Shopfitters and home installers run soft LED neon strip along shelves, niches and cabinets. Left to itself, the strip sags and wanders, and glue lets go in damp places. They need a short, straight mounting channel that fixes to a timber surface, holds the strip in line on a wall or overhead, and lets it be peeled out again. It is sold as a set with its fixings.

One person fits it with a cordless driver and no pilot drilling. Fixings must be ordinary trade items to a published standard.

The strip is given. Its body is 10 mm wide, with a flat base. Its sides step in 5.5 mm above the base, to 9.4 mm. It weighs 0.15 kg per metre and is waterproof by itself.

The maker is a small metal-profile works. It can pay for one forming tool and one simple jig. Its press does not fill tall walls of 0.7 mm or less, though short webs of 0.5 mm come out sound.

| Item | Target or limit |
|---|---|
| Volume | 100,000 sets a year |
| Works cost | 0.70 dollars a set |
| Length | 100 to 135 mm, to suit small niches |
| Width | 13.5 mm at most |
| Height off the surface | 12 mm at most |
| Mass with fixings | 12 g at most, for the postage band |
| Depth of fixings | must not break through 20 mm board |
| Push on the strip while fitting | usually 30 N, at worst 100 N, over 15 mm of length; no lasting bend |
| Sideways finger push at the top of a side, strip out | 30 N over 15 mm; no lasting bend |
| Overhead use | strip stays in under its own weight |
| Surroundings | -20 to +45 °C, damp, sheltered |

---

**What the strip and the thumb ask for**

The strip's weight is almost nothing: 0.15 kg/m × 0.12 m × 9.81 = 0.18 N on a 120 mm piece. The real loads come from hands. A thumb presses the strip in with up to 100 N, and a finger may lean on an empty channel with 30 N. The channel must also give the strip a straight seat, keep the fixings from denting it, and let it go when someone lifts one end.

The strip's shape offers a way to hold it. Its sides step in from 10 mm to 9.4 mm, so something can reach over that step. The jacket is soft, so it can be the spring, and the channel can stay stiff.

**One continuous channel, held by screws**

Separate clips would use less metal, but the strip would wander between them. A continuous U-section sets the line along its whole length. Adhesive tape on the back would save the fixings, but the brief already reports glue failing in the damp. I use two screws through the floor, because one would let the channel pivot.

A length of 120 mm sits inside the 100 to 135 mm range. 

**Metal or plastic, folded or extruded**

PVC is the cheap rival. At the 13.5 mm width limit, around a 10.4 mm pocket, its walls could be 1.55 mm thick. With a modulus of about 3 GPa against 69 GPa for aluminium, such a wall still bends (69 × 0.75³)/(3 × 1.55³) = 2.6 times as much as a 0.75 mm aluminium one. If the floor stays flat and the 30 N finger load spreads over a mean 20 mm of wall, the aluminium moves 30 × 9.9³ / (3 × 69,000 × 20 × 0.75³ / 12) = 0.20 mm and the PVC 0.52 mm. A tug on the strip spreads the lips, which overlap it by only 0.25 mm. PVC gives that much at about 14 N a side, aluminium at 38 N, so the PVC loses.

Folded steel sheet fails on mass. Floor and walls alone, at the 0.5 mm that comes near the aluminium's stiffness, come to (2 × 10.7 + 11.9) × 0.5 × 120 mm³, or 15.7 g. Folding also cannot raise a single-thickness ledge from the middle of a wall. Milling from bar would cut away about four fifths of the metal, which the cost aim rules out.

So the channel is an aluminium 6063-T6 extrusion. The year's output is some 12 km of profile, which easily carries one die. The section is open and symmetric, so a flat die makes it. The die's tongue is 9.9 mm deep with a 7.7 mm waist, which is sturdy. The walls are 0.75 mm, just above what the works' press can fill in a tall leg, and the floor is 0.8 mm.

**Where the screw heads go**

The strip could lie straight on the floor if the heads were flush. A head 1.7 mm high needs a floor at least as thick. That adds 10.4 × 0.9 = 9.4 mm² to the section. Shorter walls and no ledges would save 4.8 mm², leaving a net 4.6 mm² on a section of about 26.1 mm², or 18% more metal.

Instead, a rib on each wall carries the strip with its top 4.0 mm above the back, and the heads sit in the room underneath. The ribs are 0.5 mm thick and 7.7 mm apart, so a 5.5 mm head passes with 1.1 mm to spare on each side. A seated head reaches 1.75 mm above the back, 2.25 mm below the rib tops. That leaves room for a tilted head or a jacket that sags between the ribs.

Each rib stands 1.35 mm out from its wall. Half of the 100 N push, taken at the rib's tip over 15 mm, gives 50 × 1.35 / (15 × 0.5² / 6) = 108 MPa, against a yield of about 170 MPa.

**Letting the strip in and keeping it there**

The opening between the lips is 9.5 mm. It just clears the strip's 9.4 mm upper part and squeezes the 10 mm body by 0.25 mm a side as it enters. The lips slope at 55° from level. Their rounded tops open to about 11.3 mm, so a strip laid on them finds the middle before the thumb pushes. The slope also spreads the walls: without friction, a 100 N push gives 50 × tan 55° = 71 N a side. By the wall estimate at the end of this text, that would put about 300 MPa into a wall at its end, far above yield. The wall takes about 40 N a side there, or a 56 N push. The jacket should slip in before that, but a trial must show it; if it resists longer, the walls must be thicker, and beyond about 75 N the floor too. Below the lips the pocket is 10.4 mm wide and 5.7 mm high. The jacket can swell back, and the step in its sides comes to rest under the lips with 0.2 mm of play. The noses have a 0.2 mm radius so that they do not cut the jacket.

**Screws, and what a thin floor can take**

The screw is a bought countersunk self-drilling type, ISO 15482 ST2.9 × 19, in hardened stainless steel. Its drill point replaces the pilot hole. It stands 17.25 mm out of the back, so it stays inside a 20 mm board; a 25 mm screw with the same head would come through.

The holes are 3.4 mm, so the thread turns freely in the floor and pulls the channel down. They stand 33 mm from one end and 19 mm from the other, 68 mm apart.

The countersink is 4.4 mm across and 0.5 mm deep, leaving 0.3 mm of straight hole. With a seat wider than about 4.5 mm, the head's cone would be thicker than the thread where it leaves the back. It could then land on a hard surface before it clamped the channel.

I set the tightening torque at 0.5 Nm. The clamp force is about 0.5 / (0.2 × 0.0029) = 860 N. On a seat of some 6.1 mm² that is 141 MPa, close to yield.

The floor has no groove along its middle to centre a drill or a screw point, because a finger's sideways push needs the full 0.8 mm. An installer who wants another fixing must mark its centre by hand.

**From profile to packed set**

The profile is sawn square, then drilled and countersunk in a jig. The tools enter through the open side and must pass between the ribs. Anodising comes last, so that it also covers the sawn ends and the screw seats. The surface stays as extruded, because polishing would cost money and no target asks for it. Die and jig are the only special tools.

**Fitting it**

1. Lay the back on the surface, open side out.
2. Drive the first screw with the clutch at 0.5 Nm, line the channel up, and drive the second.
3. Clear the chips and check that both heads lie below the ribs.
4. Press the strip in from one end. To remove it, lift an end and peel.

**Check against the brief**

| Target | Verdict |
|---|---|
| 100,000 a year | Output rate to be tested; served by one die, one jig and stock screws |
| 0.70 dollars a set | Not costed: profile, machining, anodising, screws and packing must be priced before release; served by extrusion, the unpolished surface and bought screws |
| Length 100 to 135 mm | Met: 120 mm |
| Width up to 13.5 mm | Met: 11.9 mm |
| Height up to 12 mm | Met: 10.7 mm |
| Mass up to 12 g | Met: about 10 g with screws |
| No break-through in 20 mm board | Met: 17.25 mm |
| 100 N push on the strip | Open at the lips: to be tested that the jacket slips in below 56 N; the ribs hold by calculation, at 108 MPa |
| 30 N sideways push | To be tested at an end; the wall holds by estimate, at 127 MPa |
| Overhead use | To be tested with the real jacket |
| -20 to +45 °C, damp | Temperature suits both metals; corrosion to be tested |

The sideways push is why the floor has no groove. If the load spreads at 45° from a free end, the wall itself reaches 30 × 9.9 / (24.9 × 0.75² / 6) = 127 MPa. Carried on to the middle of the 0.8 mm floor, the same estimate gives 30 × 10.4 / (31 × 0.8² / 6) = 94 MPa, so the wall's 127 MPa is the highest stress, and it is below yield. A groove 0.3 mm deep would leave a 0.5 mm web there, at 30 × 10.4 / (31 × 0.5² / 6), or about 240 MPa. That is above yield, so an inward push near an end would be likely to leave a lasting bend. The estimate leans on the 45° spread: with none, the wall would reach 30 × 9.9 / (15 × 0.75² / 6) = 211 MPa, so a 30 N push at the end of a sample must still confirm it. A lasting bend there would call for a thicker wall.

The hold on the strip is slight. Most of the 0.25 mm overlap lies under the rounded nose, so the opening must be gauged closely. Trials from -20 to +45 °C must show that the jacket both stays up and peels out whole; otherwise the opening has to change.

The screw seat has little in reserve. A driver set well above 0.5 Nm will bed the heads into the floor, and a trial must show that 0.5 Nm drives the screw home in hard timber. If more is needed, the floor must grow to take a wider seat. The heads will also scratch the anodic film where they seat, which lets stainless steel touch aluminium there. The corrosion test must therefore use fitted sets, and pitting would mean coated screws.

The set is meant for timber. In sheet steel the screw's neck, 2.8 mm across at the back, is wider than the 2.3 mm hole that its point drills, so the hole's mouth would need easing first.

design.py (build123d, millimetres) builds the pieces and their assembly, and ends with product, the parts list, where each made piece names the folder of its shop programs. Its other words: order: each copy with the way it comes from, and how far; stands: false if it is held, hung or bolted down; mounted: what a wall, door or bench holds; carries: the load of its use; yearly: how many are made in a year; spec: the ratings, loads, sizes and flows of such a product; lead: screwed in along its way.

FILE: design.py
"""Aluminium mounting channel for 10 mm LED neon strip, with its two fixing screws."""
from math import radians, tan

from build123d import *


# Channel
LENGTH = 120
WIDTH = 11.9
HEIGHT = 10.7
WALL = 0.75
FLOOR = 0.8
OUTER_R = 0.5
INNER_R = 0.3
EDGE_R = 0.1            # roots and tips of the ribs, roots of the lips
OPENING = 9.5           # mates with 10 mm neon strip, which it squeezes by 0.25 a side
LIP_H = 1.0
LEAD_IN_ANGLE = 55      # from the lip's level underside
LEAD_IN_R = 0.7
CREST_R = 0.3
NOSE_R = 0.2
RIB_TOP = 4.0           # the strip's seat, above the back
RIB_T = 0.5
RIB_GAP = 7.7           # lets the screw heads through
FIRST_HOLE = 33         # from the left end
HOLE_SPACING = 68
HOLE_D = 3.4            # clearance for an ST2.9 screw
SINK_DEPTH = 0.5        # 90 degree seat for the foot of an ISO 15482 head, tightened to 0.5 Nm

# Countersunk self-drilling screw, ISO 15482 ST2.9 x 19; its thread grips the mounting surface
SCREW_L = 19            # over the head
THREAD_D = 2.9
CORE_D = 2.1
PITCH = 1.1
CREST_W = 0.1
FLANK_ANGLE = 30
TURNS = 13
POINT_D = 2.3           # wider than the core: it drills the thread's pilot hole
POINT_L = 2.4
POINT_ANGLE = 118
FLUTE_WEB = 0.3
FLUTE_LEAN = 15
START_AT = 120          # of the first flute and the thread, degrees round the axis
HEAD_D = 5.5
HEAD_H = 1.7
RECESS_D = 3.2          # cross recess no. 1
RECESS_ROOT_D = 1.0
RECESS_W = 0.6
RECESS_DEPTH = 1.7

HOLES = [(-LENGTH / 2 + FIRST_HOLE + i * HOLE_SPACING, 0) for i in range(2)]
SINK_D = HOLE_D + 2 * SINK_DEPTH                        # a wider seat would let the head through the back
HEAD_RIM = HEAD_H - (HEAD_D - THREAD_D) / 2
HEAD_TOP = FLOOR + (HEAD_D - SINK_D) / 2 + HEAD_RIM     # a seated head stands in the room below the ribs
BACK_Z = SCREW_L - HEAD_TOP                             # the mounting surface


def channel_section():
    """The extruded section: x across the channel, y up from its back."""
    outer = WIDTH / 2
    inner = outer - WALL
    rib_tip = RIB_GAP / 2
    nose = OPENING / 2 + NOSE_R - NOSE_R / tan(radians(LEAD_IN_ANGLE / 2))
    corners = [  # x, y, radius
        (outer, 0, OUTER_R),
        (outer, HEIGHT, CREST_R),
        (nose + LIP_H / tan(radians(LEAD_IN_ANGLE)), HEIGHT, LEAD_IN_R),
        (nose, HEIGHT - LIP_H, NOSE_R),
        (inner, HEIGHT - LIP_H, EDGE_R),
        (inner, RIB_TOP, EDGE_R),
        (rib_tip, RIB_TOP, EDGE_R),
        (rib_tip, RIB_TOP - RIB_T, EDGE_R),
        (inner, RIB_TOP - RIB_T, EDGE_R),
        (inner, FLOOR, INNER_R),
    ]
    with BuildSketch() as section:
        Polygon((0, 0), *[(x, y) for x, y, _ in corners], (0, FLOOR), align=None)
        for x, y, radius in corners:
            fillet(section.vertices().sort_by_distance((x, y, 0))[0], radius)
        mirror(about=Plane.YZ)
    return section.sketch


def make_channel():
    """Along x, its back on z = 0."""
    section = Plane.YZ * channel_section()
    with BuildPart() as channel:
        extrude(section, LENGTH / 2, both=True)
        with Locations(Plane.XY.offset(FLOOR)), Locations(*HOLES):
            CounterSinkHole(HOLE_D / 2, SINK_D / 2, counter_sink_angle=90)
    return channel.part


def thread_turn():
    """One turn of the screw's ISO 1478 thread, its root sunk in the core."""
    crest, root = THREAD_D / 2, CORE_D / 2 - CREST_W
    foot = CREST_W / 2 + (crest - root) * tan(radians(FLANK_ANGLE))
    with BuildPart() as turn:
        with BuildLine():
            Helix(PITCH, PITCH, crest)
        with BuildSketch(Plane.XZ):
            Polygon((root, -foot), (crest, -CREST_W / 2), (crest, CREST_W / 2), (root, foot), align=None)
        sweep(is_frenet=True)
    return turn.part


def make_screw():
    """Its point on z = 0, its head up."""
    point, core, head = POINT_D / 2, CORE_D / 2, HEAD_D / 2
    tip = point / tan(radians(POINT_ANGLE / 2))
    rim = SCREW_L - HEAD_RIM
    turn = thread_turn()
    with BuildPart() as screw:
        with BuildSketch(Plane.XZ):
            Polygon((0, 0), (point, tip), (point, POINT_L), (core, POINT_L), (core, rim - (head - core)),
                    (head, rim), (head, SCREW_L), (0, SCREW_L), align=None)
        revolve(axis=Axis.Z)
        # The two flutes of the drill point end below the thread.
        for angle in (START_AT, START_AT + 180):
            with BuildSketch(Plane.XZ.rotated((0, 0, angle))):
                Polygon((FLUTE_WEB / 2, 0), (head, 0), (head, POINT_L),
                        (FLUTE_WEB / 2 + POINT_L * tan(radians(FLUTE_LEAN)), POINT_L), align=None)
            extrude(amount=head, mode=Mode.SUBTRACT)
        # Cross recess
        for plane in (Plane.XZ, Plane.YZ):
            with BuildSketch(plane):
                Polygon((-RECESS_ROOT_D / 2, SCREW_L - RECESS_DEPTH), (RECESS_ROOT_D / 2, SCREW_L - RECESS_DEPTH),
                        (RECESS_D / 2, SCREW_L), (-RECESS_D / 2, SCREW_L), align=None)
            extrude(amount=RECESS_W / 2, both=True, mode=Mode.SUBTRACT)
        # Right-hand thread, from the point to the head
        with Locations(*[(0, 0, POINT_L + PITCH / 3 + i * PITCH) for i in range(TURNS)]):
            add(turn, rotation=(0, 0, START_AT))
    return screw.part


if __name__ == "__main__":
    channel, screw = make_channel(), make_screw()
    assembly = Compound(children=[
        Location((0, 0, BACK_Z)) * channel,  # Channel-1
        *[Location(hole) * screw for hole in HOLES],  # Screw
    ])

product = {
    "name": "Mounting channel for 10 mm LED neon strip",
    "yearly": 100000,
    "pieces": {
        "Channel": {"folder": "channel", "material": "aluminium 6063-T6", "finish": "anodised aluminium"},
        "Screw": {"bought": "countersunk self-drilling screw ISO 15482 ST2.9 x 19",
                  "material": "stainless steel 420", "finish": "stainless steel", "grams": 0.7},
    },
    "order": [{"put": ["Channel-1"]},
              *[{"put": [f"Screw-{i}"], "from": [0, 0, 1], "travel": BACK_Z + HEIGHT + 2, "lead": PITCH, "at": [x, y, 0]}
                for i, (x, y) in enumerate(HOLES, 1)]],
    "stands": False,
    # The surface holds the screws, and their heads clamp the channel's back to it.
    "mounted": ["Channel-1", "Screw-1", "Screw-2"],
    "carries": [{"on": ["Channel-1"], "newtons": 30}],  # a thumb that presses the strip in
    "spec": {"size": [LENGTH, WIDTH, BACK_Z + HEIGHT], "grams": 10,
             "loads": [{"on": "Channel-1", "newtons": 50, "way": [0, 0, -1],  # one rib's half of a 100 N push
                        "at": [0, RIB_GAP / 2, BACK_Z + RIB_TOP]},
                       {"on": "Channel-1", "newtons": 30, "way": [0, 1, 0],  # a finger against a wall
                        "at": [0, -WIDTH / 2, BACK_Z + HEIGHT - LIP_H]}]},
}
